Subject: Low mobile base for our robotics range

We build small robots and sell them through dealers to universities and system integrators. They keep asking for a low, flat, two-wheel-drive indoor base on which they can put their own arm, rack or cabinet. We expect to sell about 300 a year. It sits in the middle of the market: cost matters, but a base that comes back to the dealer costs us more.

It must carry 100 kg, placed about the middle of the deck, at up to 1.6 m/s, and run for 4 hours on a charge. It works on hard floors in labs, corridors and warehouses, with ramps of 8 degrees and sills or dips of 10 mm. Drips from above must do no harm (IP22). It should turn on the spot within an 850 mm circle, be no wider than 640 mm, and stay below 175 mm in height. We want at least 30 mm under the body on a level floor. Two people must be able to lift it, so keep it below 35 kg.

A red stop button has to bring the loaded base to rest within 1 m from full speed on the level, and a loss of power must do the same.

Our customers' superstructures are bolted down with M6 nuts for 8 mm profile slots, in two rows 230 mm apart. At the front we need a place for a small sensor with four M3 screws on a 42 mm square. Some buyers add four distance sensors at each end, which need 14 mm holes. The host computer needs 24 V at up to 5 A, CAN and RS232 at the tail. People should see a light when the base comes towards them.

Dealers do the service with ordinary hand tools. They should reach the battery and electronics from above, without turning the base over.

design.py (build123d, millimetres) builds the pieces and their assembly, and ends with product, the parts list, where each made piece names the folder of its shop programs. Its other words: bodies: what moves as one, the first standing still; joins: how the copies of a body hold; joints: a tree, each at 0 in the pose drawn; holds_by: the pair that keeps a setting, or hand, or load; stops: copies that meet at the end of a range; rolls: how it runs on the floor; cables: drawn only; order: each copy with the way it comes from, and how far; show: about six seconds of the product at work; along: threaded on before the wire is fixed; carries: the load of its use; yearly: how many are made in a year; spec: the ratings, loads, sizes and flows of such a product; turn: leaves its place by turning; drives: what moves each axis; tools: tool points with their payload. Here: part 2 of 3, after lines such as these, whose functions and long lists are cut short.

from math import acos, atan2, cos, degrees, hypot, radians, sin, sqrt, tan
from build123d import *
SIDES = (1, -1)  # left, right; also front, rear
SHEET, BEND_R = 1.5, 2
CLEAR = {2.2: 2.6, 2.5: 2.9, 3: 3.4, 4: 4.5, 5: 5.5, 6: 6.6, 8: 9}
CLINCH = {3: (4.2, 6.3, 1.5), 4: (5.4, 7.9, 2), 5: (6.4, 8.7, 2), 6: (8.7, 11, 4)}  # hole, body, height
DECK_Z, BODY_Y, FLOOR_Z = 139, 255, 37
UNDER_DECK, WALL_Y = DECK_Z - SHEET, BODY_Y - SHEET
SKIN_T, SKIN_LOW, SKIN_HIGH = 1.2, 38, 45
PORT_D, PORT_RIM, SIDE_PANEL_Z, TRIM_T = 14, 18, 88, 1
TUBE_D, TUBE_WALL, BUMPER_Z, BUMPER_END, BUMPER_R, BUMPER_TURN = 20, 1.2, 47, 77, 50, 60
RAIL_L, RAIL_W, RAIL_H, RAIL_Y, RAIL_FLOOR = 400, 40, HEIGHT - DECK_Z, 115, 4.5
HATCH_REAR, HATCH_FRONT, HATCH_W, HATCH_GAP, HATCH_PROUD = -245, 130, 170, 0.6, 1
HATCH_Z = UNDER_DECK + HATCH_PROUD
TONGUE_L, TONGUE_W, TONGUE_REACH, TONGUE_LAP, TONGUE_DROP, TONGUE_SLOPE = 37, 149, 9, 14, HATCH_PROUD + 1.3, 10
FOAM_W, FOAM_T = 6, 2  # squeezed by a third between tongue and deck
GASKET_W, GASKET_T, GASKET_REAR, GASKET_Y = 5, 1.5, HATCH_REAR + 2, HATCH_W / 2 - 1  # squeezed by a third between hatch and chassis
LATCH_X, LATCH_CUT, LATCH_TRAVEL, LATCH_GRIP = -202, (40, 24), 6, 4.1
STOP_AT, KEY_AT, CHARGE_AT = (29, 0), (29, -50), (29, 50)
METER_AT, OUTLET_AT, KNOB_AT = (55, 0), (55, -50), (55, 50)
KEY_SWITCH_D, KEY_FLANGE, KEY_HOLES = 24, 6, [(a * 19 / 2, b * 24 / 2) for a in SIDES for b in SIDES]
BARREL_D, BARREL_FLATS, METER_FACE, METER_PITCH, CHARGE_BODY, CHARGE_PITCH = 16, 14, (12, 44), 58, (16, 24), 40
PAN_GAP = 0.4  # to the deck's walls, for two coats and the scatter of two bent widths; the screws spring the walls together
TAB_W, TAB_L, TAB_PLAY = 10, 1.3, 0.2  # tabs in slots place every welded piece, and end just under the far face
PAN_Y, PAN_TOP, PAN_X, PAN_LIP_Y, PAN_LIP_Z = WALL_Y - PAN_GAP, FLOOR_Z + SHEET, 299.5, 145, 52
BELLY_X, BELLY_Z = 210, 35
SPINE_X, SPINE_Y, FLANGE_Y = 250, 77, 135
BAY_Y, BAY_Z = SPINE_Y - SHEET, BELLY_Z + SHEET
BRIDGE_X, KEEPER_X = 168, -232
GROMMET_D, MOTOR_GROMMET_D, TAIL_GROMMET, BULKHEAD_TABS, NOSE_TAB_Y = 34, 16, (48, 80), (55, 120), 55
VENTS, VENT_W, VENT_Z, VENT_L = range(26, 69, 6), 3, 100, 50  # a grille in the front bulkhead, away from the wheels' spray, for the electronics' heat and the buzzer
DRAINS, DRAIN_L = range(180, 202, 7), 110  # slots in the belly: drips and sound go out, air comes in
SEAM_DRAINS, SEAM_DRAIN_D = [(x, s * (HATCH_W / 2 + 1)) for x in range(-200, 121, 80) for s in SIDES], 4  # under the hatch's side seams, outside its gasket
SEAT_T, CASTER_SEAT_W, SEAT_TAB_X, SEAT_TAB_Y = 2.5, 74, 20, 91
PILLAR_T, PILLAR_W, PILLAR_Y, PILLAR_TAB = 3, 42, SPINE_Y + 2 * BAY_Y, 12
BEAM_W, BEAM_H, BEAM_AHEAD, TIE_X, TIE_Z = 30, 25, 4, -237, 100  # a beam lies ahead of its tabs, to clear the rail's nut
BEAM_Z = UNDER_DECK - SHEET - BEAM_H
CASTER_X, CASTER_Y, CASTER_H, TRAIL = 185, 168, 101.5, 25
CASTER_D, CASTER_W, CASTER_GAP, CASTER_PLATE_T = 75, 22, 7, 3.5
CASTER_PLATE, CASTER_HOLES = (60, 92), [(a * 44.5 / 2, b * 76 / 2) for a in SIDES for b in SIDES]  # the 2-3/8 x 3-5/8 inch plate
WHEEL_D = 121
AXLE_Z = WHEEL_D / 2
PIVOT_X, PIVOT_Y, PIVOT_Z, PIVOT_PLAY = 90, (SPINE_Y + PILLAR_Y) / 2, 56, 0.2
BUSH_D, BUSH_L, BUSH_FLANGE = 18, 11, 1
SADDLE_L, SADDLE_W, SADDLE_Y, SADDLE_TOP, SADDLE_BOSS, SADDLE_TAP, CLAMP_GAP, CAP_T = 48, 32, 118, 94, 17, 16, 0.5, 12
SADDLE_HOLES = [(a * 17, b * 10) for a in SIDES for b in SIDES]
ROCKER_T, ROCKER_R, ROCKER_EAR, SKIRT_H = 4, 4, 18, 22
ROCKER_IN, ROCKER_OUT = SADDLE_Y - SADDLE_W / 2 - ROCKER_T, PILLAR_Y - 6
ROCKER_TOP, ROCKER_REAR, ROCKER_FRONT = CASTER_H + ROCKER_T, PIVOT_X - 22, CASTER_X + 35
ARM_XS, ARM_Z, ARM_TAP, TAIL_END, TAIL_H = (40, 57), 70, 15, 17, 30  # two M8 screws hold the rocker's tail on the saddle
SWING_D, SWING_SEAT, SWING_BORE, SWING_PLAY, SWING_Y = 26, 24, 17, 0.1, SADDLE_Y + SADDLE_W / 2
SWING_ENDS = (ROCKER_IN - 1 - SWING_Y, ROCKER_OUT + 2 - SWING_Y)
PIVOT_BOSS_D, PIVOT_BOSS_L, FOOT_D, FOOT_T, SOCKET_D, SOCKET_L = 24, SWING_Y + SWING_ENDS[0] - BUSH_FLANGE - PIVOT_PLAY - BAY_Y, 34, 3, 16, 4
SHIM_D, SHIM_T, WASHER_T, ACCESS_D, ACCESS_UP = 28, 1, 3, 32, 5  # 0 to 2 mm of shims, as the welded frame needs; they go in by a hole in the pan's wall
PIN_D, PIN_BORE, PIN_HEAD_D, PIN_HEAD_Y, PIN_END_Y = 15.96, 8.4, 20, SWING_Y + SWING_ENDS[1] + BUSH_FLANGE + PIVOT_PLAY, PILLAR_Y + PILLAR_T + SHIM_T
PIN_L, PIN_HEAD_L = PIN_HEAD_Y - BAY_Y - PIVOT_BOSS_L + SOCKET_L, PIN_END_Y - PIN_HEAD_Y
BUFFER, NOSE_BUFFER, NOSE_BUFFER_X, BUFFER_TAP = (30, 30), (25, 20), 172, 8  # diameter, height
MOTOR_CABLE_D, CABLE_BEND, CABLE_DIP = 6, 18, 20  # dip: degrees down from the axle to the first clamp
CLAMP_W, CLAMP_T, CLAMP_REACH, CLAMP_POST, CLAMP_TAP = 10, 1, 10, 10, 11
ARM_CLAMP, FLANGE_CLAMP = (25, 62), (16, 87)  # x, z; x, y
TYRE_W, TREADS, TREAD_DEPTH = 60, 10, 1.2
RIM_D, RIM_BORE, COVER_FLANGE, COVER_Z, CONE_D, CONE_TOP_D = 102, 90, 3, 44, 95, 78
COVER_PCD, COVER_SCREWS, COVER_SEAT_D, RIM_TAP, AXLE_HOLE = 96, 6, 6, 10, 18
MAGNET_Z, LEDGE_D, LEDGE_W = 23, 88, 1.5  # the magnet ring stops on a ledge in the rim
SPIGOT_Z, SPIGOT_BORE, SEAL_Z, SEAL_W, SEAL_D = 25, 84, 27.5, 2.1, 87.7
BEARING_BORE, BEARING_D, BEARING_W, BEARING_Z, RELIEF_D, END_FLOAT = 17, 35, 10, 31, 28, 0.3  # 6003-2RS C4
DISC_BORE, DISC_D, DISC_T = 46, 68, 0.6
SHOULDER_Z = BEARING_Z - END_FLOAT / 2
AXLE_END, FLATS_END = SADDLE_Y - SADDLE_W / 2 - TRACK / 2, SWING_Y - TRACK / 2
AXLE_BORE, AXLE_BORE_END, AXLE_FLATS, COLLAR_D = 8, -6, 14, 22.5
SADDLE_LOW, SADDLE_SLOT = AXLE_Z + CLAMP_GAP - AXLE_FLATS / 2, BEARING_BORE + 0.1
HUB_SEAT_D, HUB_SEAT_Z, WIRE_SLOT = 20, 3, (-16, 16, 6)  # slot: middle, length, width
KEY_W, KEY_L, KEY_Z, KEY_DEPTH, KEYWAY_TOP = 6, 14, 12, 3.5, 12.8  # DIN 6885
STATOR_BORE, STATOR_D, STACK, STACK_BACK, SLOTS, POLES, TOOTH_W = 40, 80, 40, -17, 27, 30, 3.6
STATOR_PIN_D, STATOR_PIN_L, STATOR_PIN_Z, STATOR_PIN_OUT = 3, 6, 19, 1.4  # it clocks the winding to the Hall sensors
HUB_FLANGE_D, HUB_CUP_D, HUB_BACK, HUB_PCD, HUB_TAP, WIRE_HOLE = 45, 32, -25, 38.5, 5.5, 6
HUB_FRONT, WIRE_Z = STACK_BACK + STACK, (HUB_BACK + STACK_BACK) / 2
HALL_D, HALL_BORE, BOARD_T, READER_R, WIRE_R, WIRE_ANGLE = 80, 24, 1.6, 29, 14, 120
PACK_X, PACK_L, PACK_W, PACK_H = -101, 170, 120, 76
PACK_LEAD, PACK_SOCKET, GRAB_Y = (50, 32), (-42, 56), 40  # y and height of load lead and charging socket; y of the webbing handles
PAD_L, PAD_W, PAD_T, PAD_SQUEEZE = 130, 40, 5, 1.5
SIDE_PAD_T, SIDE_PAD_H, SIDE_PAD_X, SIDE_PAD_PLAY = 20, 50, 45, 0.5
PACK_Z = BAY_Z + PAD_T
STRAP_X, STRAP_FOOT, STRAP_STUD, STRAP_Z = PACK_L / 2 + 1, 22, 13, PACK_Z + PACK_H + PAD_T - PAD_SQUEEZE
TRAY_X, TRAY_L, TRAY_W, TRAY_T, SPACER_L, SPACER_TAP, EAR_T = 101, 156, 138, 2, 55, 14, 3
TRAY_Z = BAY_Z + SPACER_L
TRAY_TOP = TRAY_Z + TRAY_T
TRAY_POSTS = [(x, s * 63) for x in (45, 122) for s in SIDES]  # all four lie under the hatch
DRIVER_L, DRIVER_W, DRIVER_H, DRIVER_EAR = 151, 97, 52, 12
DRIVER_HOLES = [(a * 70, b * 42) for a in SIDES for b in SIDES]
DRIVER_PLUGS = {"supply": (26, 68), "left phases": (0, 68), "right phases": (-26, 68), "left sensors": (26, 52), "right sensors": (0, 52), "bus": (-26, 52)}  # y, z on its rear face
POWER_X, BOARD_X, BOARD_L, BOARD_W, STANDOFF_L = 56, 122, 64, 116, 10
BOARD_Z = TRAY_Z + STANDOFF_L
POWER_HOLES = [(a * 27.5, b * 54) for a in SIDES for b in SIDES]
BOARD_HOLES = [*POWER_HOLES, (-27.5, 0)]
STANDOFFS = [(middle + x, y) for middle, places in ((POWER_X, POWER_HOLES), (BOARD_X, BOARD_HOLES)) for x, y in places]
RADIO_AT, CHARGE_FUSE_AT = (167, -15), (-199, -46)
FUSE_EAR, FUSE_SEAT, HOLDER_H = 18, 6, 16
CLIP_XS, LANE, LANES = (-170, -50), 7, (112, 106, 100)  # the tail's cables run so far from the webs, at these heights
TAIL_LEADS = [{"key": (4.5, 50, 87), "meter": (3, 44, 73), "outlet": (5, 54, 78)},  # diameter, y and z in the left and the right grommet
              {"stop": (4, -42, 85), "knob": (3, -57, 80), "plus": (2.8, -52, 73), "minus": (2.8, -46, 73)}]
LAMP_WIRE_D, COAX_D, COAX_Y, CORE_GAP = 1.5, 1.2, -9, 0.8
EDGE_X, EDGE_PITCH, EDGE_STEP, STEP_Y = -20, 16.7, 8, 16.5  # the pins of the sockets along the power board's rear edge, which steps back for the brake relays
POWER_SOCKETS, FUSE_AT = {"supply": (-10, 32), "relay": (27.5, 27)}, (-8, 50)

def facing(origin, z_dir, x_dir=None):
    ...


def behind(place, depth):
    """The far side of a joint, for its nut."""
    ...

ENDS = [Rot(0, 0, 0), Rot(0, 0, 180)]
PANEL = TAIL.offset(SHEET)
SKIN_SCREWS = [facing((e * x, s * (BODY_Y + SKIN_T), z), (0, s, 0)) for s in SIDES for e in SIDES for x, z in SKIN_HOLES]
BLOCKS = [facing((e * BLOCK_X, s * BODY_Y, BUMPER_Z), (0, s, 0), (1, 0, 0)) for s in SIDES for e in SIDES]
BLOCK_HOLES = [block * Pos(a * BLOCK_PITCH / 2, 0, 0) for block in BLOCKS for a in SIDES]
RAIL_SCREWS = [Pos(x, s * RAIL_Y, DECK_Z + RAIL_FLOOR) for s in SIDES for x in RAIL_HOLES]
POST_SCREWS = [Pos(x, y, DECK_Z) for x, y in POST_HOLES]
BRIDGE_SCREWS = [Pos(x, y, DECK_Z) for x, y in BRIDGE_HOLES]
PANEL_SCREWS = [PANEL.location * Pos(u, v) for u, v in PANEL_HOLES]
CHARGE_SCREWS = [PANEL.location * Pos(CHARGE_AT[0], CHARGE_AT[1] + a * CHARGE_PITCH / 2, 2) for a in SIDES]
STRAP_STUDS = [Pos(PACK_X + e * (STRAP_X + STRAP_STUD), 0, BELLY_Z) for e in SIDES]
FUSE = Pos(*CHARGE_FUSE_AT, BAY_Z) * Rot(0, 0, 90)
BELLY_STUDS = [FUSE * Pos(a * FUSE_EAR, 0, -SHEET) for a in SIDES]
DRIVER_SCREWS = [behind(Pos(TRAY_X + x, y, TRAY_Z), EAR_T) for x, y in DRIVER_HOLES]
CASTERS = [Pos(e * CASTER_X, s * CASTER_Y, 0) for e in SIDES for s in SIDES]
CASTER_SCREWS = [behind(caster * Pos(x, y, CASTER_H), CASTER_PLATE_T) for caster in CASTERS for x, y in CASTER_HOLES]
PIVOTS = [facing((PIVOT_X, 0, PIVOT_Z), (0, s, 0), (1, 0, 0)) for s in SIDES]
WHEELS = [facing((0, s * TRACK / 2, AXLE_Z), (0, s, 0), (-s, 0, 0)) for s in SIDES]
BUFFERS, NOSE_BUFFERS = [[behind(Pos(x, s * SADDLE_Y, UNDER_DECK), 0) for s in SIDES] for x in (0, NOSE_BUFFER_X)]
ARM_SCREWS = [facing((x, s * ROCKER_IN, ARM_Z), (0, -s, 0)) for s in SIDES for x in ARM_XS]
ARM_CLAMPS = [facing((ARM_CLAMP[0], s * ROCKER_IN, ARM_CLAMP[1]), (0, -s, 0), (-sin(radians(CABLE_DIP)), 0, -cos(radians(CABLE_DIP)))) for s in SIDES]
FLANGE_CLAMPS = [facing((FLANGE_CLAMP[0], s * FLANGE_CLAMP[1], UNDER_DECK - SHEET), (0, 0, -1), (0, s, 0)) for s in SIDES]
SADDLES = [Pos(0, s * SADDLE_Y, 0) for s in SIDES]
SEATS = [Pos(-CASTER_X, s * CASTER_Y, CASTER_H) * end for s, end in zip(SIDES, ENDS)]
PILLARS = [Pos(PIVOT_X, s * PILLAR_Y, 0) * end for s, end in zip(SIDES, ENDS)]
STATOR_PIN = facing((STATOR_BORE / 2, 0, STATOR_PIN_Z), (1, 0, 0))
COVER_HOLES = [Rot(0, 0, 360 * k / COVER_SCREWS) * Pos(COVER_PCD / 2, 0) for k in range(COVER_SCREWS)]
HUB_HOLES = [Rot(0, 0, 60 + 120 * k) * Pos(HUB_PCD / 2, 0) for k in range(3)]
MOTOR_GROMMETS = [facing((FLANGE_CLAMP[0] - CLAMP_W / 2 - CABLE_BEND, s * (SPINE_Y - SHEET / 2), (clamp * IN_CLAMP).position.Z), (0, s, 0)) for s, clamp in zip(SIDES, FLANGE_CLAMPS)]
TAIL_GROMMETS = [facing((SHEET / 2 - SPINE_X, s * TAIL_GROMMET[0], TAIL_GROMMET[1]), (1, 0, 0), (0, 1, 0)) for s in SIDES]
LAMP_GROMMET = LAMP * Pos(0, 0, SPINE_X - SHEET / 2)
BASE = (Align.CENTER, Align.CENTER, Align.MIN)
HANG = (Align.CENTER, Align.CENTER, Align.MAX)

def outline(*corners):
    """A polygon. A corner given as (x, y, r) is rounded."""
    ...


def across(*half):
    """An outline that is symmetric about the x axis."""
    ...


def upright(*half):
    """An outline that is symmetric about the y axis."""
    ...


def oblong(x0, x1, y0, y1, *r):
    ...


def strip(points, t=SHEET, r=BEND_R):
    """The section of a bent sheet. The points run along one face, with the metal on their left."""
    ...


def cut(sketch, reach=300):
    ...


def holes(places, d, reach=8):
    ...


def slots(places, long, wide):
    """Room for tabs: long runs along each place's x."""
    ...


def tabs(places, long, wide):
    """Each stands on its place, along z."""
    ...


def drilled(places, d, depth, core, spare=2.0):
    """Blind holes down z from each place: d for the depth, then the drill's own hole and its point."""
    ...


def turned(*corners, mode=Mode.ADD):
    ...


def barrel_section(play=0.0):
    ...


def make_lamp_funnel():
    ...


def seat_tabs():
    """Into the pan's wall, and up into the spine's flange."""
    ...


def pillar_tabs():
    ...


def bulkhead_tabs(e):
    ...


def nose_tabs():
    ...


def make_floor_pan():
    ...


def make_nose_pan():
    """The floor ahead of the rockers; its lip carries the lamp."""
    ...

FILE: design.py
def make_spine():
    with BuildPart() as spine:
        extrude(Plane.YZ * strip([(FLANGE_Y, UNDER_DECK), (BAY_Y, UNDER_DECK), (BAY_Y, BAY_Z), (-BAY_Y, BAY_Z), (-BAY_Y, UNDER_DECK), (-FLANGE_Y, UNDER_DECK)]), SPINE_X, both=True)
        for e in SIDES:
            cut(Plane.XZ * oblong(e * BELLY_X, e * (SPINE_X + 1), 0, PAN_TOP))
            for s in SIDES:
                cut(outline((e * (RAIL_L / 2 + 15), s * (FLANGE_Y + 1)), (e * (SPINE_X + 1), s * (FLANGE_Y + 1)), (e * (SPINE_X + 1), s * 95)))
        holes(RAIL_SCREWS, CLINCH[5][0])
        holes(MOTOR_GROMMETS, MOTOR_GROMMET_D, 2)
        holes([Pos(x, y, UNDER_DECK) for x, y in SEAM_DRAINS], SEAM_DRAIN_D)
        with BuildSketch(Plane.XY.offset(BELLY_Z)):
            with Locations(*[(x, 0) for x in DRAINS]):
                SlotOverall(DRAIN_L, VENT_W, rotation=90)
        extrude(amount=SHEET, mode=Mode.SUBTRACT)
        holes(PIVOTS[:1], PIVOT_BOSS_D + TAB_PLAY, FLANGE_Y)
        slots([facing((PIVOT_X, s * SPINE_Y, BEAM_Z + PILLAR_T / 2), (0, s, 0), (1, 0, 0)) for s in SIDES], TAB_W, PILLAR_T)
        slots([seat * tab for seat in SEATS for tab in seat_tabs()[1]], SEAT_T, TAB_W)
        slots(bulkhead_tabs(1) + bulkhead_tabs(-1), TAB_W, SHEET)
        cut(Plane.XZ * oblong(-SPINE_X - 1, TIE_X + TAB_W / 2, TIE_Z - TAB_PLAY / 2, TIE_Z + PILLAR_T + TAB_PLAY / 2))  # the tie slides in from the rear
        holes(BELLY_STUDS, 3)
        holes(STRAP_STUDS, 5)
        holes(BUFFERS + NOSE_BUFFERS, 6)
        holes([Pos(x, y, BELLY_Z) for x, y in TRAY_POSTS] + FLANGE_CLAMPS, 4)
    return spine.part


def make_front_bulkhead():
    with BuildPart() as bulkhead:
        extrude(Plane.XZ * strip([(SPINE_X, PAN_TOP), (SPINE_X, UNDER_DECK), (BRIDGE_X, UNDER_DECK)]), BAY_Y, both=True)
        cut(Plane.XY.offset(DECK_Z) * oblong(BRIDGE_X + 9, SPINE_X - 6.5, -46, 46, 4), 4)
        holes(BRIDGE_SCREWS, CLINCH[4][0])
        holes([LAMP_GROMMET], GROMMET_D)
        with BuildSketch(Plane.YZ.offset(SPINE_X)):
            with Locations(*[(s * y, VENT_Z) for s in SIDES for y in VENTS]):
                SlotOverall(VENT_L, VENT_W, rotation=90)
        extrude(amount=-SHEET, mode=Mode.SUBTRACT)
        tabs(bulkhead_tabs(1), TAB_W, SHEET)
        tabs(nose_tabs(), SHEET, TAB_W)
    return bulkhead.part


def make_rear_bulkhead():
    with BuildPart() as bulkhead:
        extrude(Plane.XZ * strip([(KEEPER_X, UNDER_DECK), (-SPINE_X, UNDER_DECK), (-SPINE_X, PAN_TOP)]), BAY_Y, both=True)
        holes(TAIL_GROMMETS, GROMMET_D)
        tabs(bulkhead_tabs(-1), TAB_W, SHEET)
    return bulkhead.part


def make_caster_seat():
    x, inner, outer, high = CASTER_SEAT_W / 2, SPINE_Y - CASTER_Y, PAN_Y - SHEET - CASTER_Y, UNDER_DECK - SHEET - CASTER_H
    with BuildPart() as seat:
        extrude(Plane.XZ * strip([(-x, high), (-x, 0), (x, 0), (x, high)], SEAT_T, SEAT_T), 100, both=True)
        extrude(Plane.YZ * outline((inner, 0), (outer, 0), (outer, 20), (inner + 34, 28), (inner + 26, high), (inner + 3, high), (inner, high - 3)), x, both=True, mode=Mode.INTERSECT)
        holes([Pos(at) for at in CASTER_HOLES], CLINCH[6][0])
        tabs(seat_tabs()[0], TAB_W, SEAT_T)
        tabs(seat_tabs()[1], SEAT_T, TAB_W)
    return seat.part


def make_pivot_pillar():
    """The head of the pivot pin slides in its hole. Its flanges fall back at the top, to let the handle's screw by."""
    x, deep, top = PILLAR_W / 2, PAN_Y - SHEET - PILLAR_Y, UNDER_DECK - SHEET
    with BuildPart() as pillar:
        extrude(Plane.XY.offset(PAN_TOP) * strip([(-x, deep), (-x, 0), (x, 0), (x, deep)], PILLAR_T, PILLAR_T), top - PAN_TOP)
        extrude(Plane.YZ * outline((0, PAN_TOP), (deep - 3, PAN_TOP), (deep, PAN_TOP + 3), (deep, BEAM_Z), (deep - 8, top), (0, top)), x, both=True, mode=Mode.INTERSECT)
        holes([facing((0, 0, PIVOT_Z), (0, 1, 0))], PIN_HEAD_D + 0.3)
        slots([facing((0, 0, BEAM_Z + PILLAR_T / 2), (0, 1, 0), (1, 0, 0))], TAB_W, PILLAR_T)
        tabs(pillar_tabs(), PILLAR_T, TAB_W)
    return pillar.part


def make_cross_beam():
    """One carries each rail's load out to a pivot pillar; a third ties the spine's webs together behind the caster seats."""
    x = BEAM_W / 2
    with BuildPart() as beam:
        extrude(Plane.XZ * strip([(-x, BEAM_H), (-x, 0), (x, 0), (x, BEAM_H)], PILLAR_T, PILLAR_T), BAY_Y, both=True)
        extrude(Plane.YZ * upright((BAY_Y, 0), (BAY_Y, BEAM_H, 3)), x, both=True, mode=Mode.INTERSECT)
        tabs([facing((-BEAM_AHEAD, s * BAY_Y, PILLAR_T / 2), (0, s, 0), (1, 0, 0)) for s in SIDES], TAB_W, PILLAR_T)
    return beam.part


def make_battery_strap():
    x, top = STRAP_X, STRAP_Z
    with BuildPart() as strap:
        extrude(Plane.XZ * strip([(-x - STRAP_FOOT, BAY_Z), (-x, BAY_Z), (-x, top), (x, top), (x, BAY_Z), (x + STRAP_FOOT, BAY_Z)]), PAD_W / 2, both=True)
        holes([Pos(-PACK_X, 0) * stud for stud in STRAP_STUDS], CLEAR[5] + 0.5)
    return strap.part


def make_pad():
    with BuildPart() as pad:
        Box(PAD_L, PAD_W, PAD_T, align=BASE)
    return pad.part


def make_side_pad():
    """A rib that leads the battery in without squeezing it."""
    proud = BAY_Y - PACK_W / 2 - SIDE_PAD_PLAY
    with BuildPart() as pad:
        extrude(outline((0, 0), (proud, 0), (proud, SIDE_PAD_H - 20, 10), (proud - 10, SIDE_PAD_H), (0, SIDE_PAD_H)), SIDE_PAD_T)
    return pad.part


def make_tray():
    with BuildPart() as tray:
        extrude(oblong(TRAY_X - TRAY_L / 2, TRAY_X + TRAY_L / 2, -TRAY_W / 2, TRAY_W / 2, 5), TRAY_T)
        holes([Pos(at) for at in TRAY_POSTS], CLEAR[4])
        holes([Pos(at) for at in STANDOFFS], CLINCH[3][0])
        holes([Pos(TRAY_X + x, y) for x, y in DRIVER_HOLES], CLINCH[4][0])
    return tray.part


def bare_board(places, step=0):
    x, y = BOARD_L / 2, BOARD_W / 2
    with BuildPart() as board:
        extrude(outline((x, -y, 3), (x, y, 3), (-x, y, 3), *[(-x, STEP_Y, 1.5), (-x - step, STEP_Y, 1.5)] * bool(step), (-x - step, -y, 3)), BOARD_T)
        holes([Pos(at) for at in places], 3.2)
    return board.part


def make_power_board():
    with BuildPart() as board:
        add(bare_board(POWER_HOLES, EDGE_STEP))
        holes([Pos(FUSE_AT)], 2.4)  # for the fuse holder's peg
    return board.part


def make_controller_board():
    return bare_board(BOARD_HOLES)


# ---------------------------------------------------------------- Suspension

def rocker_holes(side=1):
    """For the caster's nuts, drilled after bending."""
    return [(CASTER_X + x, side * (CASTER_Y + y)) for x, y in CASTER_HOLES]


def make_left_rocker():
    """Its inner skirt runs back as a tail along the saddle. The outer ear slides on the swing tube, so the bent width is no fit."""
    skirt, low, tail_top, tail_low = ROCKER_TOP - SKIRT_H, PIVOT_Z - ROCKER_EAR, ARM_Z + TAIL_H / 2, ARM_Z - TAIL_H / 2
    front = [(PIVOT_X - ROCKER_EAR, low, 16), (PIVOT_X + ROCKER_EAR, low, 16), (PIVOT_X + 46, skirt, 10), (ROCKER_FRONT, skirt, 4), (ROCKER_FRONT, ROCKER_TOP), (ROCKER_REAR, ROCKER_TOP)]
    tail = [(ROCKER_REAR, tail_top, 6), (2 * TAIL_END, tail_top, 10), (TAIL_END, ARM_Z + 2, 5), (TAIL_END, tail_low, 5), (PIVOT_X - 30, tail_low, 10)]
    with BuildPart() as rocker:
        extrude(Plane.XZ.offset(-CASTER_Y) * outline(*front, *tail), CASTER_Y - ROCKER_IN, dir=(0, -1, 0))
        extrude(Plane.XZ.offset(-CASTER_Y) * outline(*front, (ROCKER_REAR, skirt, 10)), ROCKER_OUT - CASTER_Y, dir=(0, 1, 0))
        extrude(Plane.YZ * strip([(ROCKER_OUT, 0), (ROCKER_OUT, ROCKER_TOP), (ROCKER_IN, ROCKER_TOP), (ROCKER_IN, 0)], ROCKER_T, ROCKER_R), ROCKER_FRONT, mode=Mode.INTERSECT)
        holes([Pos(CASTER_X, CASTER_Y, CASTER_H)], 48)
        holes([PIVOTS[0] * Pos(0, 0, ROCKER_IN)], SWING_SEAT)
        holes([PIVOTS[0] * Pos(0, 0, ROCKER_OUT)], SWING_D)
        holes(ARM_SCREWS[:2], CLEAR[8])
        holes(ARM_CLAMPS[:1], CLEAR[4])
        holes([Pos(x, y, CASTER_H) for x, y in rocker_holes()], CLINCH[6][0])
    return rocker.part


def make_right_rocker():
    with BuildPart() as rocker:
        add(make_left_rocker())
        mirror(about=Plane.XZ, mode=Mode.REPLACE)
    return rocker.part


def boss_socket():
    r, floor = SOCKET_D / 2, PIVOT_BOSS_L - SOCKET_L
    return [(r + 0.5, PIVOT_BOSS_L), (r, PIVOT_BOSS_L - 0.5), (r, floor)]


def make_pivot_boss():
    """It is welded into the spine's web, in line with the pillar's hole on a bar of the fixture. Its foot spreads the pin's pull, and the pin bottoms in its socket."""
    with BuildPart() as boss:
        turned((4, -FOOT_T), (FOOT_D / 2, -FOOT_T), (FOOT_D / 2, 0), (PIVOT_BOSS_D / 2, 0), (PIVOT_BOSS_D / 2, PIVOT_BOSS_L), *boss_socket(), (4, PIVOT_BOSS_L - SOCKET_L))
    return boss.part


def pin_head():
    r = PIN_HEAD_D / 2
    return [(r - 0.5, PIN_HEAD_L), (r, PIN_HEAD_L - 0.5), (r, 0)]


def make_pivot_pin():
    """A screw through its bore draws it into the boss, so that turned pieces alone set the arm's end play. Washer and shims on its head tie the pillar to the spine."""
    r, bore = PIN_D / 2, PIN_BORE / 2
    with BuildPart() as pin:
        turned((bore, PIN_HEAD_L), *pin_head(), (r, 0), (r, 1 - PIN_L), (r - 1, -PIN_L), (bore, -PIN_L))
    return pin.part


def swing_outside():
    """From the inner end: a lead that lies in the rocker's inner ear, the press seat, the shoulder that stops on the saddle, and the body."""
    r, body, (start, end) = SWING_SEAT / 2, (SWING_D - SWING_PLAY) / 2, SWING_ENDS
    return [(r - 0.6, start), (r - 0.1, start + 0.5), (r - 0.1, -SADDLE_W), (r + 0.025, 1 - SADDLE_W), (r + 0.025, 0), (body - 0.3, 0), (body, 0.3), (body, end)]


def swing_bore(k):
    """The seat of the inner or the outer bush."""
    end, way, r = SWING_ENDS[k], SIDES[k], BUSH_D / 2
    return [(r + 0.5, end), (r, end + way * 0.5), (r, end + way * (BUSH_L + 1)), (SWING_BORE / 2, end + way * (BUSH_L + 1))]


def make_swing_tube():
    with BuildPart() as tube:
        turned(*swing_outside(), *swing_bore(1), *reversed(swing_bore(0)))
    return tube.part


def saddle_side():
    x, nose = SADDLE_L / 2, PIVOT_X + SADDLE_BOSS
    return outline((-x, SADDLE_LOW), (PIVOT_X - 36, SADDLE_LOW, 20), (PIVOT_X - 12, PIVOT_Z - SADDLE_BOSS, 16), (nose, PIVOT_Z - SADDLE_BOSS, 16), (nose, PIVOT_Z + SADDLE_BOSS - 2, 16),
                   (x, SADDLE_TOP, 20), (-x, SADDLE_TOP, 3))


def make_axle_saddle():
    """The wheel's arm: it clamps the axle at one end and is pressed on the swing tube at the other. Both sides are tapped, so it serves left and right."""
    slot, y, r = SADDLE_SLOT / 2, SADDLE_W / 2, SWING_SEAT / 2
    with BuildPart() as saddle:
        extrude(Plane.XZ * saddle_side(), y, both=True)
        cut(Plane.XZ * upright((slot + 0.5, SADDLE_LOW), (slot, SADDLE_LOW + 0.5), (slot, AXLE_Z + AXLE_FLATS / 2)))
        bore = facing((PIVOT_X, 0, PIVOT_Z), (0, 1, 0))
        revolve(bore * Plane.XZ.location * across((0, y), (r + 0.5, y), (r, y - 0.5)), Axis(bore), mode=Mode.SUBTRACT)
        drilled([facing((x, s * y, ARM_Z), (0, s, 0)) for s in SIDES for x in ARM_XS], 8, ARM_TAP, 6.8)
        drilled([facing((ARM_CLAMP[0], s * y, ARM_CLAMP[1]), (0, s, 0)) for s in SIDES], 4, CLAMP_TAP, 3.3)
        drilled([behind(Pos(x, y, SADDLE_LOW), 0) for x, y in SADDLE_HOLES], 6, SADDLE_TAP, 5)
    return saddle.part


def make_axle_cap():
    with BuildPart() as cap:
        extrude(oblong(-SADDLE_L / 2, SADDLE_L / 2, -SADDLE_W / 2, SADDLE_W / 2), -CAP_T)
        holes([Pos(at) for at in SADDLE_HOLES], CLEAR[6], CAP_T)
    return cap.part


# ---------------------------------------------------------------- Hub motors

def axle_profile():
    """The bearings' inner rings stand still under the load, so they are a push fit, h6."""
    r, seat, tip = BEARING_BORE / 2, HUB_SEAT_D / 2 + 0.02, BEARING_Z + BEARING_W
    return [(r - 0.55, AXLE_END), (r - 0.05, AXLE_END + 0.5), (r - 0.05, -tip - 1), (r - 0.003, -tip), (r - 0.003, -SHOULDER_Z), (COLLAR_D / 2, -SHOULDER_Z), (COLLAR_D / 2, HUB_SEAT_Z),
            (seat, HUB_SEAT_Z), (seat, SHOULDER_Z - 0.5), (seat - 0.5, SHOULDER_Z), (r - 0.003, SHOULDER_Z), (r - 0.003, tip - 0.5), (r - 0.503, tip)]


def make_axle():
    middle, long, wide = WIRE_SLOT
    with BuildPart() as axle:
        turned((0, AXLE_END), *axle_profile(), (0, BEARING_Z + BEARING_W))
        drilled([behind(Pos(0, 0, AXLE_END), 0)], AXLE_BORE, AXLE_BORE_END - AXLE_END, AXLE_BORE)
        for s in SIDES:
            cut(Plane.YZ * oblong(s * AXLE_FLATS / 2, s * COLLAR_D, AXLE_END - 1, FLATS_END))
        with BuildSketch(Plane((0, 0, middle), (0, 0, 1), (0, 1, 0))):
            SlotOverall(long, wide)
        with BuildSketch(Plane((0, HUB_SEAT_D / 2 - KEY_DEPTH, KEY_Z), (0, 0, 1), (0, 1, 0))):
            SlotOverall(KEY_L, KEY_W)
        extrude(amount=COLLAR_D, mode=Mode.SUBTRACT)
    return axle.part


def hub_outside():
    """The front is a slip fit, so that the stator finds its pin before it is pressed."""
    r, lead = STATOR_BORE / 2, STATOR_PIN_Z - STATOR_PIN_D
    return [(HUB_FLANGE_D / 2, HUB_BACK), (HUB_FLANGE_D / 2, STACK_BACK), (r + 0.03, STACK_BACK), (r + 0.03, lead - 1), (r - 0.03, lead), (r - 0.03, HUB_FRONT - 1), (r - 0.5, HUB_FRONT)]


def make_stator_hub():
    r = HUB_SEAT_D / 2
    with BuildPart() as hub:
        turned(*hub_outside(), (r, HUB_FRONT), (r, HUB_SEAT_Z + 0.5), (r + 0.5, HUB_SEAT_Z), (HUB_CUP_D / 2, HUB_SEAT_Z), (HUB_CUP_D / 2, HUB_BACK))
        cut(oblong(-KEY_W / 2, KEY_W / 2, 0, KEYWAY_TOP))
        drilled([behind(place * Pos(0, 0, HUB_BACK), 0) for place in HUB_HOLES], 2.5, HUB_TAP, 2.05, 1)
        holes([facing((0, HUB_PCD / 2, WIRE_Z), (0, 1, 0))], WIRE_HOLE)
        drilled([STATOR_PIN], STATOR_PIN_D, STATOR_PIN_L - STATOR_PIN_OUT, STATOR_PIN_D - 0.2, 1)
    return hub.part


def make_rim():
    z, r = TYRE_W / 2, RIM_BORE / 2
    with BuildPart() as rim:
        turned((r + 0.5, -z), (RIM_D / 2, -z), (RIM_D / 2, z), (r + 0.5, z), (r, z - 1), (r, MAGNET_Z + LEDGE_W), (LEDGE_D / 2, MAGNET_Z + LEDGE_W), (LEDGE_D / 2, MAGNET_Z), (r, MAGNET_Z), (r, 1 - z))
        drilled([side * place * Pos(0, 0, z) for side in (Rot(0, 0, 0), Rot(180, 0, 0)) for place in COVER_HOLES], 3, RIM_TAP, 2.5)
    return rim.part


def cover_profile():
    """The outside of a motor cover, from the spigot's end to the top of the cone."""
    r, z = RIM_BORE / 2 - 0.06, TYRE_W / 2
    return [(r - 0.5, SPIGOT_Z), (r, SPIGOT_Z + 0.5), (r, z), (RIM_D / 2, z), (RIM_D / 2, z + COVER_FLANGE), (CONE_D / 2, z + COVER_FLANGE), (CONE_TOP_D / 2, COVER_Z)]


def cover_bore():
    """A recess centres the code disc. The outer rings turn under the load, in warm aluminium, so their seat is N7 and takes retaining compound."""
    r, floor, disc, face = BEARING_D / 2 - 0.009, BEARING_Z + BEARING_W, DISC_D / 2 + 0.03, BEARING_Z - DISC_T
    return [(SPIGOT_BORE / 2, SPIGOT_Z), (SPIGOT_BORE / 2, face), (disc, face), (disc, BEARING_Z), (r + 0.5, BEARING_Z), (r, BEARING_Z + 0.5), (r, floor), (RELIEF_D / 2, floor), (RELIEF_D / 2, floor + 1)]


def make_outer_cover():
    with BuildPart() as cover:
        turned(*cover_profile(), (0, COVER_Z), (0, cover_bore()[-1][1]), *reversed(cover_bore()))
        revolve(Plane.XZ * oblong(SEAL_D / 2, RIM_BORE / 2, SEAL_Z - SEAL_W / 2, SEAL_Z + SEAL_W / 2), Axis.Z, mode=Mode.SUBTRACT)
        holes([place * Pos(0, 0, TYRE_W / 2) for place in COVER_HOLES], CLEAR[3], 4)
        holes([place * Pos(0, 0, TYRE_W / 2 + COVER_FLANGE + 10) for place in COVER_HOLES], COVER_SEAT_D, 10)
    return cover.part


def make_inner_cover():
    with BuildPart() as cover:
        add(make_outer_cover())
        holes([Pos(0, 0, COVER_Z)], AXLE_HOLE)
    return cover.part


def make_tyre():
    r, z = WHEEL_D / 2, TYRE_W / 2
    with BuildPart() as tyre:
        turned((RIM_D / 2, -z), (r, -z, 5), (r, z, 5), (RIM_D / 2, z))
        with BuildSketch(Plane.YZ.offset(r - TREAD_DEPTH), mode=Mode.PRIVATE) as groove:
            SlotArc(Edge.make_three_point_arc((-3, 3), (1.5, 14), (3, z)), 2)
        for k in range(2 * TREADS):
            extrude(Rot(0, 0, 180 * k / TREADS) * Rot(180 * (k % 2), 0, 0) * groove.sketch, 3, mode=Mode.SUBTRACT)
    return tyre.part


def make_hall_board():
    with BuildPart() as board:
        turned((HALL_BORE / 2, 0), (HALL_D / 2, 0), (HALL_D / 2, BOARD_T), (HALL_BORE / 2, BOARD_T))
        holes(HUB_HOLES, 2.7)
    return board.part


# ---------------------------------------------------------------- Bought parts

def make_ring(bore, d, long, z=0.0):
    with BuildPart() as ring:
        turned((bore / 2, z), (d / 2, z), (d / 2, z + long), (bore / 2, z + long))
    return ring.part


def make_screw(d, long, head="button"):
    wide, high, key = {"button": (1.9 * d if d < 6 else 10.5, 0.55 * d, 0.6 * d), "cap": ({3: 5.5, 5: 8.5, 6: 10, 8: 13}.get(d), d, 0.8 * d), "pan": (1.9 * d, 0.83 * d, 0.5 * d)}[head]
    crown = [(wide / 2, high, 0.1 * d)] if head == "cap" else [(wide / 2, 0.2 * high), (0.36 * wide, high, 0.4 * d)]
    with BuildPart() as screw:
        turned((0, -long), (0.38 * d, -long), (d / 2, 0.12 * d - long), (d / 2, 0), (wide / 2, 0), *crown, (0, high))
        with BuildSketch(Plane.XY.offset(high)):
            RegularPolygon(key / 2, 6, major_radius=False)
        extrude(amount=-0.55 * high, mode=Mode.SUBTRACT)
    return screw.part


def make_sunk_screw(d, long):
    with BuildPart() as screw:
        turned((0, -long), (0.38 * d, -long), (d / 2, 0.12 * d - long), (d / 2, -0.62 * d), (1.12 * d, 0), (0, 0))
        with BuildSketch():
            RegularPolygon(0.3 * d, 6, major_radius=False)
        extrude(amount=-0.45 * d, mode=Mode.SUBTRACT)
    return screw.part


def make_nut(d, flats, high, collar=0.0):
    with BuildPart() as nut:
        with BuildSketch():
            RegularPolygon(flats / 2, 6, major_radius=False)
        extrude(amount=high)
        if collar:
            Cylinder(0.46 * flats, high + collar, align=BASE)
        holes([Pos(0, 0)], d, high + collar)
    return nut.part


def make_clinch_nut(d):
    hole, body, high = CLINCH[d]
    with BuildPart() as nut:
        turned((d / 2, -0.9), (hole / 2, -0.9), (hole / 2, 0), (body / 2, 0), (body / 2, high), (d / 2, high))
    return nut.part


def make_rod(d, long):
    with BuildPart() as rod:
        Cylinder(d / 2, long, align=BASE)
    return rod.part


def make_key():
    with BuildPart() as key:
        with BuildSketch():
            SlotOverall(KEY_L, KEY_W)
        extrude(amount=KEY_W)
    return key.part


def make_seal():
    with BuildPart() as seal:
        Torus((87 + 1.5) / 2, 0.75)
    return seal.part

def make_stator():
    r = STATOR_D / 2
    flank = lambda x: (x, x * tan(radians(180 / SLOTS)) - TOOTH_W / 2)
    with BuildPart() as stator:
        with BuildSketch(Plane.XY.offset(STACK_BACK)):
            Circle(r)
            Circle(STATOR_BORE / 2, mode=Mode.SUBTRACT)
            with PolarLocations(0, SLOTS, 180 / SLOTS):
                add(across(flank(23), flank(r - 2.5), (r - 1.5, 0.9), (r + 1, 0.9)), mode=Mode.SUBTRACT)
            add(across((0, STATOR_PIN_D / 2 + 0.01), (STATOR_BORE / 2 + STATOR_PIN_OUT + 0.2, STATOR_PIN_D / 2 + 0.01)), mode=Mode.SUBTRACT)  # keyway, under the first tooth of phase U
        extrude(amount=STACK)
    return stator.part


def make_winding():
    with BuildPart() as winding:
        with BuildPart(mode=Mode.PRIVATE) as coil:
            loft([Plane.YZ.offset(x) * oblong(-y, y, STACK_BACK - 5, HUB_FRONT + 5, 2.4) for x, y in ((23.5, 2.6), (36.8, 4.1))])
            extrude(Plane.YZ * oblong(-TOOTH_W / 2 - 0.05, TOOTH_W / 2 + 0.05, STACK_BACK, HUB_FRONT), STATOR_D, mode=Mode.SUBTRACT)
        with PolarLocations(0, SLOTS):
            add(coil.part)
        add(make_ring(49, 53, 2, STACK_BACK - 4))
    return winding.part


def make_magnet_ring():
    with BuildPart() as ring:
        add(make_ring(RIM_BORE - 4, RIM_BORE - 0.1, 2 * MAGNET_Z, -MAGNET_Z))
        with PolarLocations(STATOR_D / 2 + 2, POLES):
            Box(3, 7.5, 2 * MAGNET_Z)
    return ring.part


def make_reader():
    with BuildPart() as reader:
        Box(10, 7, 2.8, align=BASE)
    return reader.part


def make_bush():
    r = BUSH_D / 2
    with BuildPart() as bush:
        turned((r - 0.99, BUSH_FLANGE), (r + 3, BUSH_FLANGE), (r + 3, 0), (r + 0.025, 0), (r + 0.025, 0.5 - BUSH_L), (r - 0.3, -BUSH_L), (r - 0.99, -BUSH_L))
    return bush.part


def make_buffer(d, high):
    with BuildPart() as buffer:
        turned((0, BUFFER_TAP), (3, BUFFER_TAP), (3, 0), (d / 2, 0), (d / 2, high), (0, high))
    return buffer.part


def make_caster_plate():
    with BuildPart() as plate:
        with BuildSketch(Plane.XY.offset(CASTER_H)):
            RectangleRounded(*CASTER_PLATE, 7)
        extrude(amount=-CASTER_PLATE_T)
        turned((0, 77.5), (11, 77.5), (11, 80.95), (7, 80.95), (7, 92), (29, 92), (29, 96, 1.5), (24, CASTER_H - 1), (0, CASTER_H - 1))
        holes([Pos(x, y, CASTER_H) for x, y in CASTER_HOLES], CLEAR[6])
    return plate.part


def make_caster_fork():
    inside, axle = CASTER_W + CASTER_GAP / 2 + 0.5, facing((-TRAIL, 0, CASTER_D / 2), (0, 1, 0))
    with BuildPart() as fork:
        extrude(Plane.XZ * outline((-30, 85), (-TRAIL - 20, 19.5, 14), (-TRAIL + 13, 19.5, 14), (28, 76, 8), (28, 85)), inside + 3.5, both=True)
        cut(Plane.YZ * oblong(-inside, inside, 0, 81))
        turned((0, 84), (27, 84), (27, 91.95), (0, 91.95))
        holes([Pos(0, 0, 85)], 14.1)
        with Locations(axle):
            Cylinder(5, 2 * inside + 2)
            Cylinder(7, CASTER_GAP - 0.2)
        for s in SIDES:
            with BuildSketch(Plane(axle).offset(s * (inside + 3.5))):
                RegularPolygon(7, 6)
            extrude(amount=s * 3)
    return fork.part


def make_caster_wheel():
    r, z = CASTER_D / 2, CASTER_W / 2
    with BuildPart() as wheel:
        half = [(5.04, z), (12, z), (14, z - 3), (28, z - 3), (29, z), (r - 4.5, z), (r, z - 3.5, 3)]
        revolve(Plane.XZ * across(*half), Axis.Z)
    return wheel.part


def make_port_plug():
    r = PORT_D / 2
    with BuildPart() as plug:
        turned((0, 1.5), (5, 1.5), (5, 0.9), (6, 0.9), (6, 1.5), (PORT_RIM / 2 - 0.8, 1.5), (PORT_RIM / 2, 0), (r - 0.05, 0), (r - 0.05, -SKIN_T), (r + 0.4, -SKIN_T - 0.4), (r - 0.3, -7), (r - 1.1, -7), (r - 1.1, -0.3), (0, -0.3))
    return plug.part


def make_tube_plug():
    r = TUBE_D / 2 - TUBE_WALL
    with BuildPart() as plug:
        turned((0, 1.5), (TUBE_D / 2, 1.5, 1), (TUBE_D / 2, 0), (r + 0.02, 0), (r + 0.02, -10), (r - 0.6, -12), (r - 2, -12), (r - 2, -1), (0, -1))
    return plug.part


def make_grommet(d, leads, lip=2.5):
    """It is slit, to go round cables that have their plugs, and its membrane closes on each. leads: diameter, x, y."""
    r = d / 2
    with BuildPart() as grommet:
        revolve(Plane.XZ * across((0, SHEET / 2), (r - lip, SHEET / 2), (r - lip, 2.75, 1), (r + lip, 2.75, 1), (r + lip, SHEET / 2), (r, SHEET / 2)), Axis.Z)
        for lead, x, y in leads:
            holes([Pos(x, y)], lead)
    return grommet.part


def make_tail_grommet(k):
    return make_grommet(GROMMET_D, [(d, y - SIDES[k] * TAIL_GROMMET[0], z - TAIL_GROMMET[1]) for d, y, z in TAIL_LEADS[k].values()])


def make_lamp_grommet():
    return make_grommet(GROMMET_D, [(COAX_D, COAX_Y, 0), *[(LAMP_WIRE_D, s * (LAMP_WIRE_D + CORE_GAP) / 2, 0) for s in SIDES]])


def make_cable_clamp():
    r = MOTOR_CABLE_D / 2 + CLAMP_T
    with BuildPart() as clamp:
        with BuildSketch(Plane.XZ):
            add(outline((-CLAMP_W / 2, 0), (CLAMP_REACH + r, 0, 2), (CLAMP_REACH + r, 2 * r, 3.5), (CLAMP_REACH - r, 2 * r, 3.5), (CLAMP_REACH - r, 2 * CLAMP_T), (-CLAMP_W / 2, 2 * CLAMP_T)))
            with Locations((CLAMP_REACH, r)):
                Circle(MOTOR_CABLE_D / 2, mode=Mode.SUBTRACT)
        extrude(amount=CLAMP_W / 2, both=True)
        holes([Pos(0, 0)], CLEAR[4])
    return clamp.part


def latch_pocket(gap):
    return across((-14 - gap, 10 + gap), (12 + gap, 10 + gap, 9.5))


def make_latch_case():
    long, wide = LATCH_CUT
    with BuildPart() as case:
        extrude(oblong(-22.5, 22.5, -14, 14, 1.5), 2)
        extrude(Plane.YZ * upright((wide / 2 - 0.1, 0), (wide / 2 - 0.1, -SHEET), (wide / 2 + 0.4, -SHEET - 0.2), (wide / 2 - 0.4, -7), (wide / 2 - 0.4, -13)), long / 2 - 0.1, both=True)
        cut(Plane.XZ * outline((long / 2 - 0.1, -SHEET), (long / 2 - 3, -14), (long, -14), (long, -SHEET)))
        extrude(Plane.XY.offset(-11.5) * latch_pocket(0.1), 20, mode=Mode.SUBTRACT)
        extrude(Plane.YZ * oblong(-7.1, 7.1, -9.1, 0.1 - LATCH_GRIP), -long, mode=Mode.SUBTRACT)
    return case.part


def make_latch_slide():
    tip = KEEPER_X - LATCH_X - 4
    with BuildPart() as slide:
        extrude(Plane.XY.offset(-11.45) * across((-14, 10), (12 - LATCH_TRAVEL, 10, 9.5)), 13)
        extrude(Plane.XY.offset(-7) * oblong(-11, -1, -8, 8, 2), 10, mode=Mode.SUBTRACT)
        extrude(Plane.XZ * outline((-13, -LATCH_GRIP), (tip, -LATCH_GRIP), (tip, -1 - LATCH_GRIP), (tip + 6, -9), (-13, -9)), 7, both=True)
    return slide.part


def make_panel_part(*head):
    """A switch or socket with an M16 x 1 barrel that has two flats; head is its outline above the panel."""
    with BuildPart() as part:
        turned((0, -26), (BARREL_FLATS / 2 - 0.2, -26), (BARREL_FLATS / 2 - 0.2, 0), *head, (0, head[-1][1]))
        extrude(barrel_section(), -12)
    return part.part


def make_stop_head():
    with BuildPart() as head:
        turned((0, 8), (11, 8), (11, 13), (14, 13, 1), (14, 19, 3), (9, 19.5), (9, 19), (8, 19), (8, 19.5), (0, 19.5))
    return head.part


def make_key_switch():
    r = KEY_SWITCH_D / 2
    with BuildPart() as switch:
        turned((0, -26), (r - 2, -26), (r - 2, -SHEET), (r, -SHEET), (r, 1.5), (r - 1.5, 3), (0, 3))
        extrude(Plane.XY.offset(-SHEET) * oblong(-12.5, 12.5, -15.5, 15.5, 3), -KEY_FLANGE)
        holes([Pos(at) for at in KEY_HOLES], 2.5, 9)
    return switch.part


def make_ignition_key():
    with BuildPart() as key:
        extrude(Plane.YZ * upright((3.5, 3), (3.5, 13), (9, 15, 3), (9, 28, 6)), 1.5, both=True)
        holes([facing((0, 0, 23.5), (1, 0, 0))], 4)
    return key.part


def make_knob():
    with BuildPart() as knob:
        add(make_panel_part((11, 0), (11, 4, 1), (9, 4), (9, 7)))
        extrude(Plane.XY.offset(7) * oblong(-8.5, 8.5, -3, 3, 2), 6)
    return knob.part


def make_outlet():
    with BuildPart() as outlet:
        add(make_panel_part((8.2, 0), (8.2, 3), (7, 3), (7, 8), (8, 8), (8, 13)))
        extrude(oblong(-10, 10, -10, 10, 2), 2)
    return outlet.part


def make_charge_socket():
    long, wide = CHARGE_BODY
    with BuildPart() as socket:
        Box(long, wide, 20, align=HANG)
        extrude(outline((0, 28, 4), (-12, 13), (-12, -13), (0, -28, 4), (12, -13), (12, 13)), 2)
        extrude(oblong(-12, 12, -14, 14, 2), 6)
        with Locations(facing((-12.5, 0, 4.5), (0, 1, 0))):
            Cylinder(3, 24)
        holes([Pos(0, a * CHARGE_PITCH / 2) for a in SIDES], CLEAR[3])
    return socket.part


def make_voltmeter():
    with BuildPart() as meter:
        extrude(Plane.XY.offset(-SHEET) * oblong(-8, 8, -33, 33, 2), -10)
        Box(*METER_FACE, SHEET, align=HANG)
        holes([Pos(0, a * METER_PITCH / 2) for a in SIDES], 1.7, 9)
    return meter.part


def make_battery():
    """Its load lead ends in an XT60 plug and its charging socket is an XT30, so nothing fits if it lies the wrong way round."""
    with BuildPart() as pack:
        Box(PACK_L, PACK_W, PACK_H, align=BASE)
        fillet(pack.edges(), 4)
        with Locations(facing((PACK_L / 2, *PACK_LEAD), (1, 0, 0))):
            Cylinder(6, 4)
        with Locations((-PACK_L / 2 - 3, *PACK_SOCKET)):
            Box(10, 12, 6)
        for s in SIDES:  # webbing handles
            loop = [(x, PACK_H + z) for x, z in ((-70, -0.5), (-55, -0.5), (-35, 13), (35, 13), (55, -0.5), (70, -0.5))]
            extrude(Plane.XZ.offset(s * GRAB_Y) * strip(loop, 1.5, 5), 10, both=True)
    return pack.part


def make_driver():
    """It hangs by its base plate under the tray."""
    with BuildPart() as driver:
        extrude(oblong(-DRIVER_L / 2, DRIVER_L / 2, -DRIVER_W / 2, DRIVER_W / 2, 2), -EAR_T)
        Box(DRIVER_L - 2 * DRIVER_EAR, DRIVER_W, DRIVER_H, align=HANG)
        with Locations(*[(DRIVER_EAR - DRIVER_L / 2, y, z - TRAY_Z) for y, z in DRIVER_PLUGS.values()]):
            Box(DRIVER_EAR, 18, 10)
        holes([Pos(at) for at in DRIVER_HOLES], CLEAR[4])
    return driver.part


def make_spacer():
    with BuildPart() as spacer:
        with BuildSketch():
            RegularPolygon(7 / 2, 6, major_radius=False)
        extrude(amount=SPACER_L)
        drilled([Pos(0, 0, SPACER_L), behind(Pos(0, 0), 0)], 4, SPACER_TAP, 4)
    return spacer.part


def make_fuse_holder():
    with BuildPart() as holder:
        extrude(oblong(-FUSE_EAR - 4, FUSE_EAR + 4, -8, 8, 3), EAR_T)
        Box(26, 22, HOLDER_H, align=BASE)
        with Locations((0, 0, FUSE_SEAT)):
            Box(19.1, 5.04, HOLDER_H, align=BASE, mode=Mode.SUBTRACT)
        holes([Pos(a * FUSE_EAR, 0) for a in SIDES], CLEAR[3])
    return holder.part


def make_fuse():
    with BuildPart() as fuse:  # ISO 8820-3, type C
        Box(19.1, 5.1, 18.5, align=BASE)
    return fuse.part


def make_cable_clip():
    low, high = LANES[-1] - 4, LANES[0] + 5
    with BuildPart() as clip:
        extrude(Plane.YZ * strip([(0, high), (0, low), (LANE + 4, low), (LANE + 4, high - 3), (LANE - 3, high)], 1.2, 0.6), 10, both=True)
    return clip.part


def make_hatch_seal():
    with BuildPart() as seal:
        Box(FOAM_W, TONGUE_W, FOAM_T, align=BASE)
    return seal.part


def make_hatch_gasket():
    """One length of tape, laid along both sides and the rear."""
    rear, y = GASKET_REAR, GASKET_Y
    with BuildPart() as gasket:
        extrude(across((HATCH_FRONT - 2, y), (rear, y, 6)), GASKET_T, dir=(0, 0, -1))
        cut(across((HATCH_FRONT, y - GASKET_W), (rear + GASKET_W, y - GASKET_W, 1)))
    return gasket.part


def make_aerial():
    with BuildPart() as aerial:
        Box(4.5, 25, 0.4, align=BASE)
    return aerial.part


def make_receiver():
    with BuildPart() as receiver:
        extrude(oblong(-12, 12, -20, 20, 2), 13)
    return receiver.part


if __name__ == "__main__":
    FLIP = Rot(180, 0, 0)
    m3x8, m4x8, pan_screw = make_screw(3, 8), make_screw(4, 8), make_screw(2.2, 6.5, "pan")
    clinch = {d: make_clinch_nut(d) for d in CLINCH}
    nut_m4, nut_m5 = make_nut(4, 7, 3.2, 1.8), make_nut(5, 8, 4.7, 1.5)
    bearings = [wheel * side * Pos(0, 0, BEARING_Z) for wheel in WHEELS for side in (FLIP, Rot(0, 0, 0))]
    latch = Pos(LATCH_X, 0, HATCH_Z + SHEET)
    on_panel = {at: PANEL.location * Pos(at) for at in (STOP_AT, KEY_AT, OUTLET_AT, KNOB_AT, CHARGE_AT, METER_AT)}

    def each(piece, places):
        return [place * piece for place in places]

    assembly = Compound(children=[
        Location() * make_floor_pan(),  # Floor pan-1
        Location() * make_nose_pan(),  # Nose pan-1
        Location() * make_spine(),  # Spine-1
        Location() * make_front_bulkhead(),  # Front bulkhead-1
        Location() * make_rear_bulkhead(),  # Rear bulkhead-1
        *each(make_caster_seat(), SEATS),  # Caster seat
        *each(make_pivot_pillar(), PILLARS),  # Pivot pillar
        *each(make_cross_beam(), [Pos(PIVOT_X + BEAM_AHEAD, s * PIVOT_Y, BEAM_Z) for s in SIDES] + [Pos(TIE_X + BEAM_AHEAD, 0, TIE_Z)]),  # Cross beam
        *each(make_pivot_boss(), [pivot * Pos(0, 0, BAY_Y) for pivot in PIVOTS]),  # Pivot boss
        *each(clinch[4], [behind(place, SKIN_T + 2 * SHEET + PAN_GAP) for place in SKIN_SCREWS] + [behind(block, 2 * SHEET + PAN_GAP) for block in BLOCKS]),  # Wall nut
        *each(clinch[4], [behind(place, 2 * SHEET) for place in POST_SCREWS + BRIDGE_SCREWS + PANEL_SCREWS]),  # Deck nut
        *each(clinch[5], [behind(place, 2 * SHEET + PAN_GAP) for place in BLOCK_HOLES]),  # Bumper nut
        *each(clinch[5], [behind(place, RAIL_FLOOR + 2 * SHEET) for place in RAIL_SCREWS]),  # Rail nut
        *each(clinch[6], [behind(place, CASTER_PLATE_T + (ROCKER_T if place.position.X > 0 else SEAT_T)) for place in CASTER_SCREWS]),  # Caster nut
        *each(make_rod(5, 12), STRAP_STUDS),  # Strap stud
        *each(make_rod(4, 12), [Pos(x, y, BELLY_Z) for x, y in TRAY_POSTS]),  # Floor stud
        *each(make_grommet(MOTOR_GROMMET_D, [(MOTOR_CABLE_D, 0, 0)], 1.5), MOTOR_GROMMETS),  # Grommet
        TAIL_GROMMETS[0] * make_tail_grommet(0),  # Left tail grommet-1
        TAIL_GROMMETS[1] * make_tail_grommet(1),  # Right tail grommet-1
        LAMP_GROMMET * make_lamp_grommet(),  # Lamp grommet-1

        Location() * make_left_rocker(),  # Left rocker-1
        Location() * make_right_rocker(),  # Right rocker-1
        *each(make_axle_saddle(), SADDLES),  # Axle saddle
        *each(make_screw(8, 16, "cap"), ARM_SCREWS),  # Arm screw
        *each(make_swing_tube(), [pivot * Pos(0, 0, SWING_Y) for pivot in PIVOTS]),  # Swing tube
        *each(make_bush(), [place for pivot in PIVOTS for place in (behind(pivot, -SWING_Y - SWING_ENDS[0]), pivot * Pos(0, 0, SWING_Y + SWING_ENDS[1]))]),  # Bush
        *each(make_pivot_pin(), [pivot * Pos(0, 0, PIN_HEAD_Y) for pivot in PIVOTS]),  # Pivot pin
        *each(make_ring(PIN_HEAD_D + 0.1, SHIM_D, SHIM_T), [pivot * Pos(0, 0, PILLAR_Y + PILLAR_T) for pivot in PIVOTS]),  # Pivot shim
        *each(make_ring(CLEAR[8], SHIM_D, WASHER_T), [pivot * Pos(0, 0, PIN_END_Y) for pivot in PIVOTS]),  # Pivot washer
        *each(make_screw(8, 160, "cap"), [pivot * Pos(0, 0, PIN_END_Y + WASHER_T) for pivot in PIVOTS]),  # Pivot screw
        *each(make_rod(6, 8), BUFFERS + NOSE_BUFFERS),  # Buffer stud
        *each(make_buffer(*BUFFER), [place * Pos(0, 0, SHEET) for place in BUFFERS]),  # Buffer
        *each(make_buffer(*NOSE_BUFFER), [place * Pos(0, 0, SHEET) for place in NOSE_BUFFERS]),  # Nose buffer
        *each(make_ring(4.3, 8, CLAMP_POST), ARM_CLAMPS + FLANGE_CLAMPS),  # Clamp post
        *each(make_cable_clamp(), [place * Pos(0, 0, CLAMP_POST) for place in ARM_CLAMPS + FLANGE_CLAMPS]),  # Cable clamp
        *each(make_screw(4, 25), [place * Pos(0, 0, CLAMP_POST + 2 * CLAMP_T) for place in ARM_CLAMPS]),  # Cable screw
        *each(make_rod(4, 20), [place * Pos(0, 0, -SHEET) for place in FLANGE_CLAMPS]),  # Cable stud
        *each(nut_m4, [place * Pos(0, 0, CLAMP_POST + 2 * CLAMP_T) for place in FLANGE_CLAMPS]),  # Cable nut
        *each(make_axle_cap(), [saddle * Pos(0, 0, AXLE_Z - AXLE_FLATS / 2) for saddle in SADDLES]),  # Axle cap
        *each(make_screw(6, 25, "cap"), [behind(saddle * Pos(x, y, AXLE_Z), AXLE_FLATS / 2 + CAP_T) for saddle in SADDLES for x, y in SADDLE_HOLES]),  # Clamp screw

        *each(make_axle(), WHEELS),  # Axle
        *each(make_ring(MOTOR_CABLE_D, AXLE_BORE + 0.08, 15), [wheel * Pos(0, 0, AXLE_END) for wheel in WHEELS]),  # Cable sleeve
        *each(make_key(), [wheel * facing((0, HUB_SEAT_D / 2 - KEY_DEPTH, KEY_Z), (0, 1, 0), (0, 0, 1)) for wheel in WHEELS]),  # Hub key
        *each(make_stator_hub(), WHEELS),  # Stator hub
        *each(make_ring(WIRE_HOLE - 1.6, WIRE_HOLE + 0.04, 7), [wheel * facing((0, HUB_CUP_D / 2, WIRE_Z), (0, 1, 0)) for wheel in WHEELS]),  # Wire sleeve
        *each(make_rod(STATOR_PIN_D, STATOR_PIN_L), [wheel * behind(STATOR_PIN, -STATOR_PIN_OUT) for wheel in WHEELS]),  # Stator pin
        *each(make_stator(), WHEELS),  # Stator
        *each(make_winding(), WHEELS),  # Winding
        *each(make_hall_board(), [wheel * Pos(0, 0, HUB_BACK - BOARD_T) for wheel in WHEELS]),  # Hall board
        *each(make_screw(2.5, 6), [behind(wheel * place, BOARD_T - HUB_BACK) for wheel in WHEELS for place in HUB_HOLES]),  # Hall screw
        *each(make_reader(), [behind(wheel * Pos(0, -READER_R), BOARD_T - HUB_BACK) for wheel in WHEELS]),  # Encoder reader
        *each(make_ring(BEARING_BORE, 22.8, BEARING_W), bearings),  # Inner ring
        *each(make_ring(23.3, BEARING_D, BEARING_W), bearings),  # Outer ring
        *each(make_rim(), WHEELS),  # Rim
        *each(make_tyre(), WHEELS),  # Tyre
        *each(make_magnet_ring(), WHEELS),  # Magnet ring
        *each(make_inner_cover(), [wheel * FLIP for wheel in WHEELS]),  # Inner cover
        *each(make_outer_cover(), WHEELS),  # Outer cover
        *each(make_ring(DISC_BORE, DISC_D, DISC_T), [wheel * Pos(0, 0, -BEARING_Z) for wheel in WHEELS]),  # Code disc
        *each(make_seal(), [place * Pos(0, 0, SEAL_Z - BEARING_Z) for place in bearings]),  # Cover seal
        *each(make_screw(3, 10, "cap"), [place * hole * Pos(0, 0, TYRE_W / 2 + COVER_FLANGE - BEARING_Z) for place in bearings for hole in COVER_HOLES]),  # Cover screw

        *each(make_caster_plate(), CASTERS),  # Caster plate
        *each(make_caster_fork(), CASTERS),  # Caster fork
        *each(make_caster_wheel(), [caster * facing((-TRAIL, s * (CASTER_W + CASTER_GAP) / 2, CASTER_D / 2), (0, 1, 0)) for caster in CASTERS for s in SIDES]),  # Caster wheel
        *each(make_screw(6, 12, "cap"), CASTER_SCREWS),  # Caster screw

        Pos(TRAY_X, 0, TRAY_Z) * make_driver(),  # Servo driver-1
        *each(clinch[4], [behind(place, EAR_T + TRAY_T) for place in DRIVER_SCREWS]),  # Driver nut
        *each(m4x8, DRIVER_SCREWS),  # Driver screw
        *each(make_spacer(), [Pos(x, y, BAY_Z) for x, y in TRAY_POSTS]),  # Spacer
        Pos(0, 0, TRAY_Z) * make_tray(),  # Tray-1
        *each(m4x8, [Pos(x, y, TRAY_TOP) for x, y in TRAY_POSTS]),  # Tray screw
        *each(make_ring(3, CLINCH[3][0], STANDOFF_L), [Pos(x, y, TRAY_Z) for x, y in STANDOFFS]),  # Standoff
        *each(make_rod(3, 10), BELLY_STUDS),  # Small stud
        *each(make_nut(3, 5.5, 2.4, 1.6), [stud * Pos(0, 0, SHEET + EAR_T) for stud in BELLY_STUDS]),  # Lock nut
        Pos(POWER_X, 0, BOARD_Z) * make_power_board(),  # Power board-1
        Pos(BOARD_X, 0, BOARD_Z) * make_controller_board(),  # Controller board-1
        FUSE * make_fuse_holder(),  # Fuse holder-1
        FUSE * Pos(0, 0, FUSE_SEAT) * make_fuse(),  # Charge fuse-1
        Pos(*RADIO_AT, TRAY_TOP) * make_receiver(),  # Receiver-1
        *each(m3x8, CHARGE_SCREWS + [Pos(x, y, BOARD_Z + BOARD_T) for x, y in STANDOFFS]),  # Small screw
        *each(make_cable_clip(), [Pos(x, s * BAY_Y, 0) * end for s, end in zip(SIDES, reversed(ENDS)) for x in CLIP_XS]),  # Cable clip

        Pos(PACK_X, 0, PACK_Z) * make_battery(),  # Battery-1
        *each(make_pad(), [Pos(PACK_X, s * PAD_W, BAY_Z) for s in SIDES] + [Pos(PACK_X, 0, PACK_Z + PACK_H - PAD_SQUEEZE)]),  # Pad
        *each(make_side_pad(), [facing((PACK_X + e * SIDE_PAD_X + s * SIDE_PAD_T / 2, s * BAY_Y, PACK_Z), (-s, 0, 0), (0, -s, 0)) for s in SIDES for e in SIDES]),  # Side pad
        Pos(PACK_X, 0, 0) * make_battery_strap(),  # Battery strap-1
        *each(nut_m5, [stud * Pos(0, 0, 2 * SHEET) for stud in STRAP_STUDS]),  # Strap nut

        Location() * make_lamp_funnel(),  # Lamp funnel-1
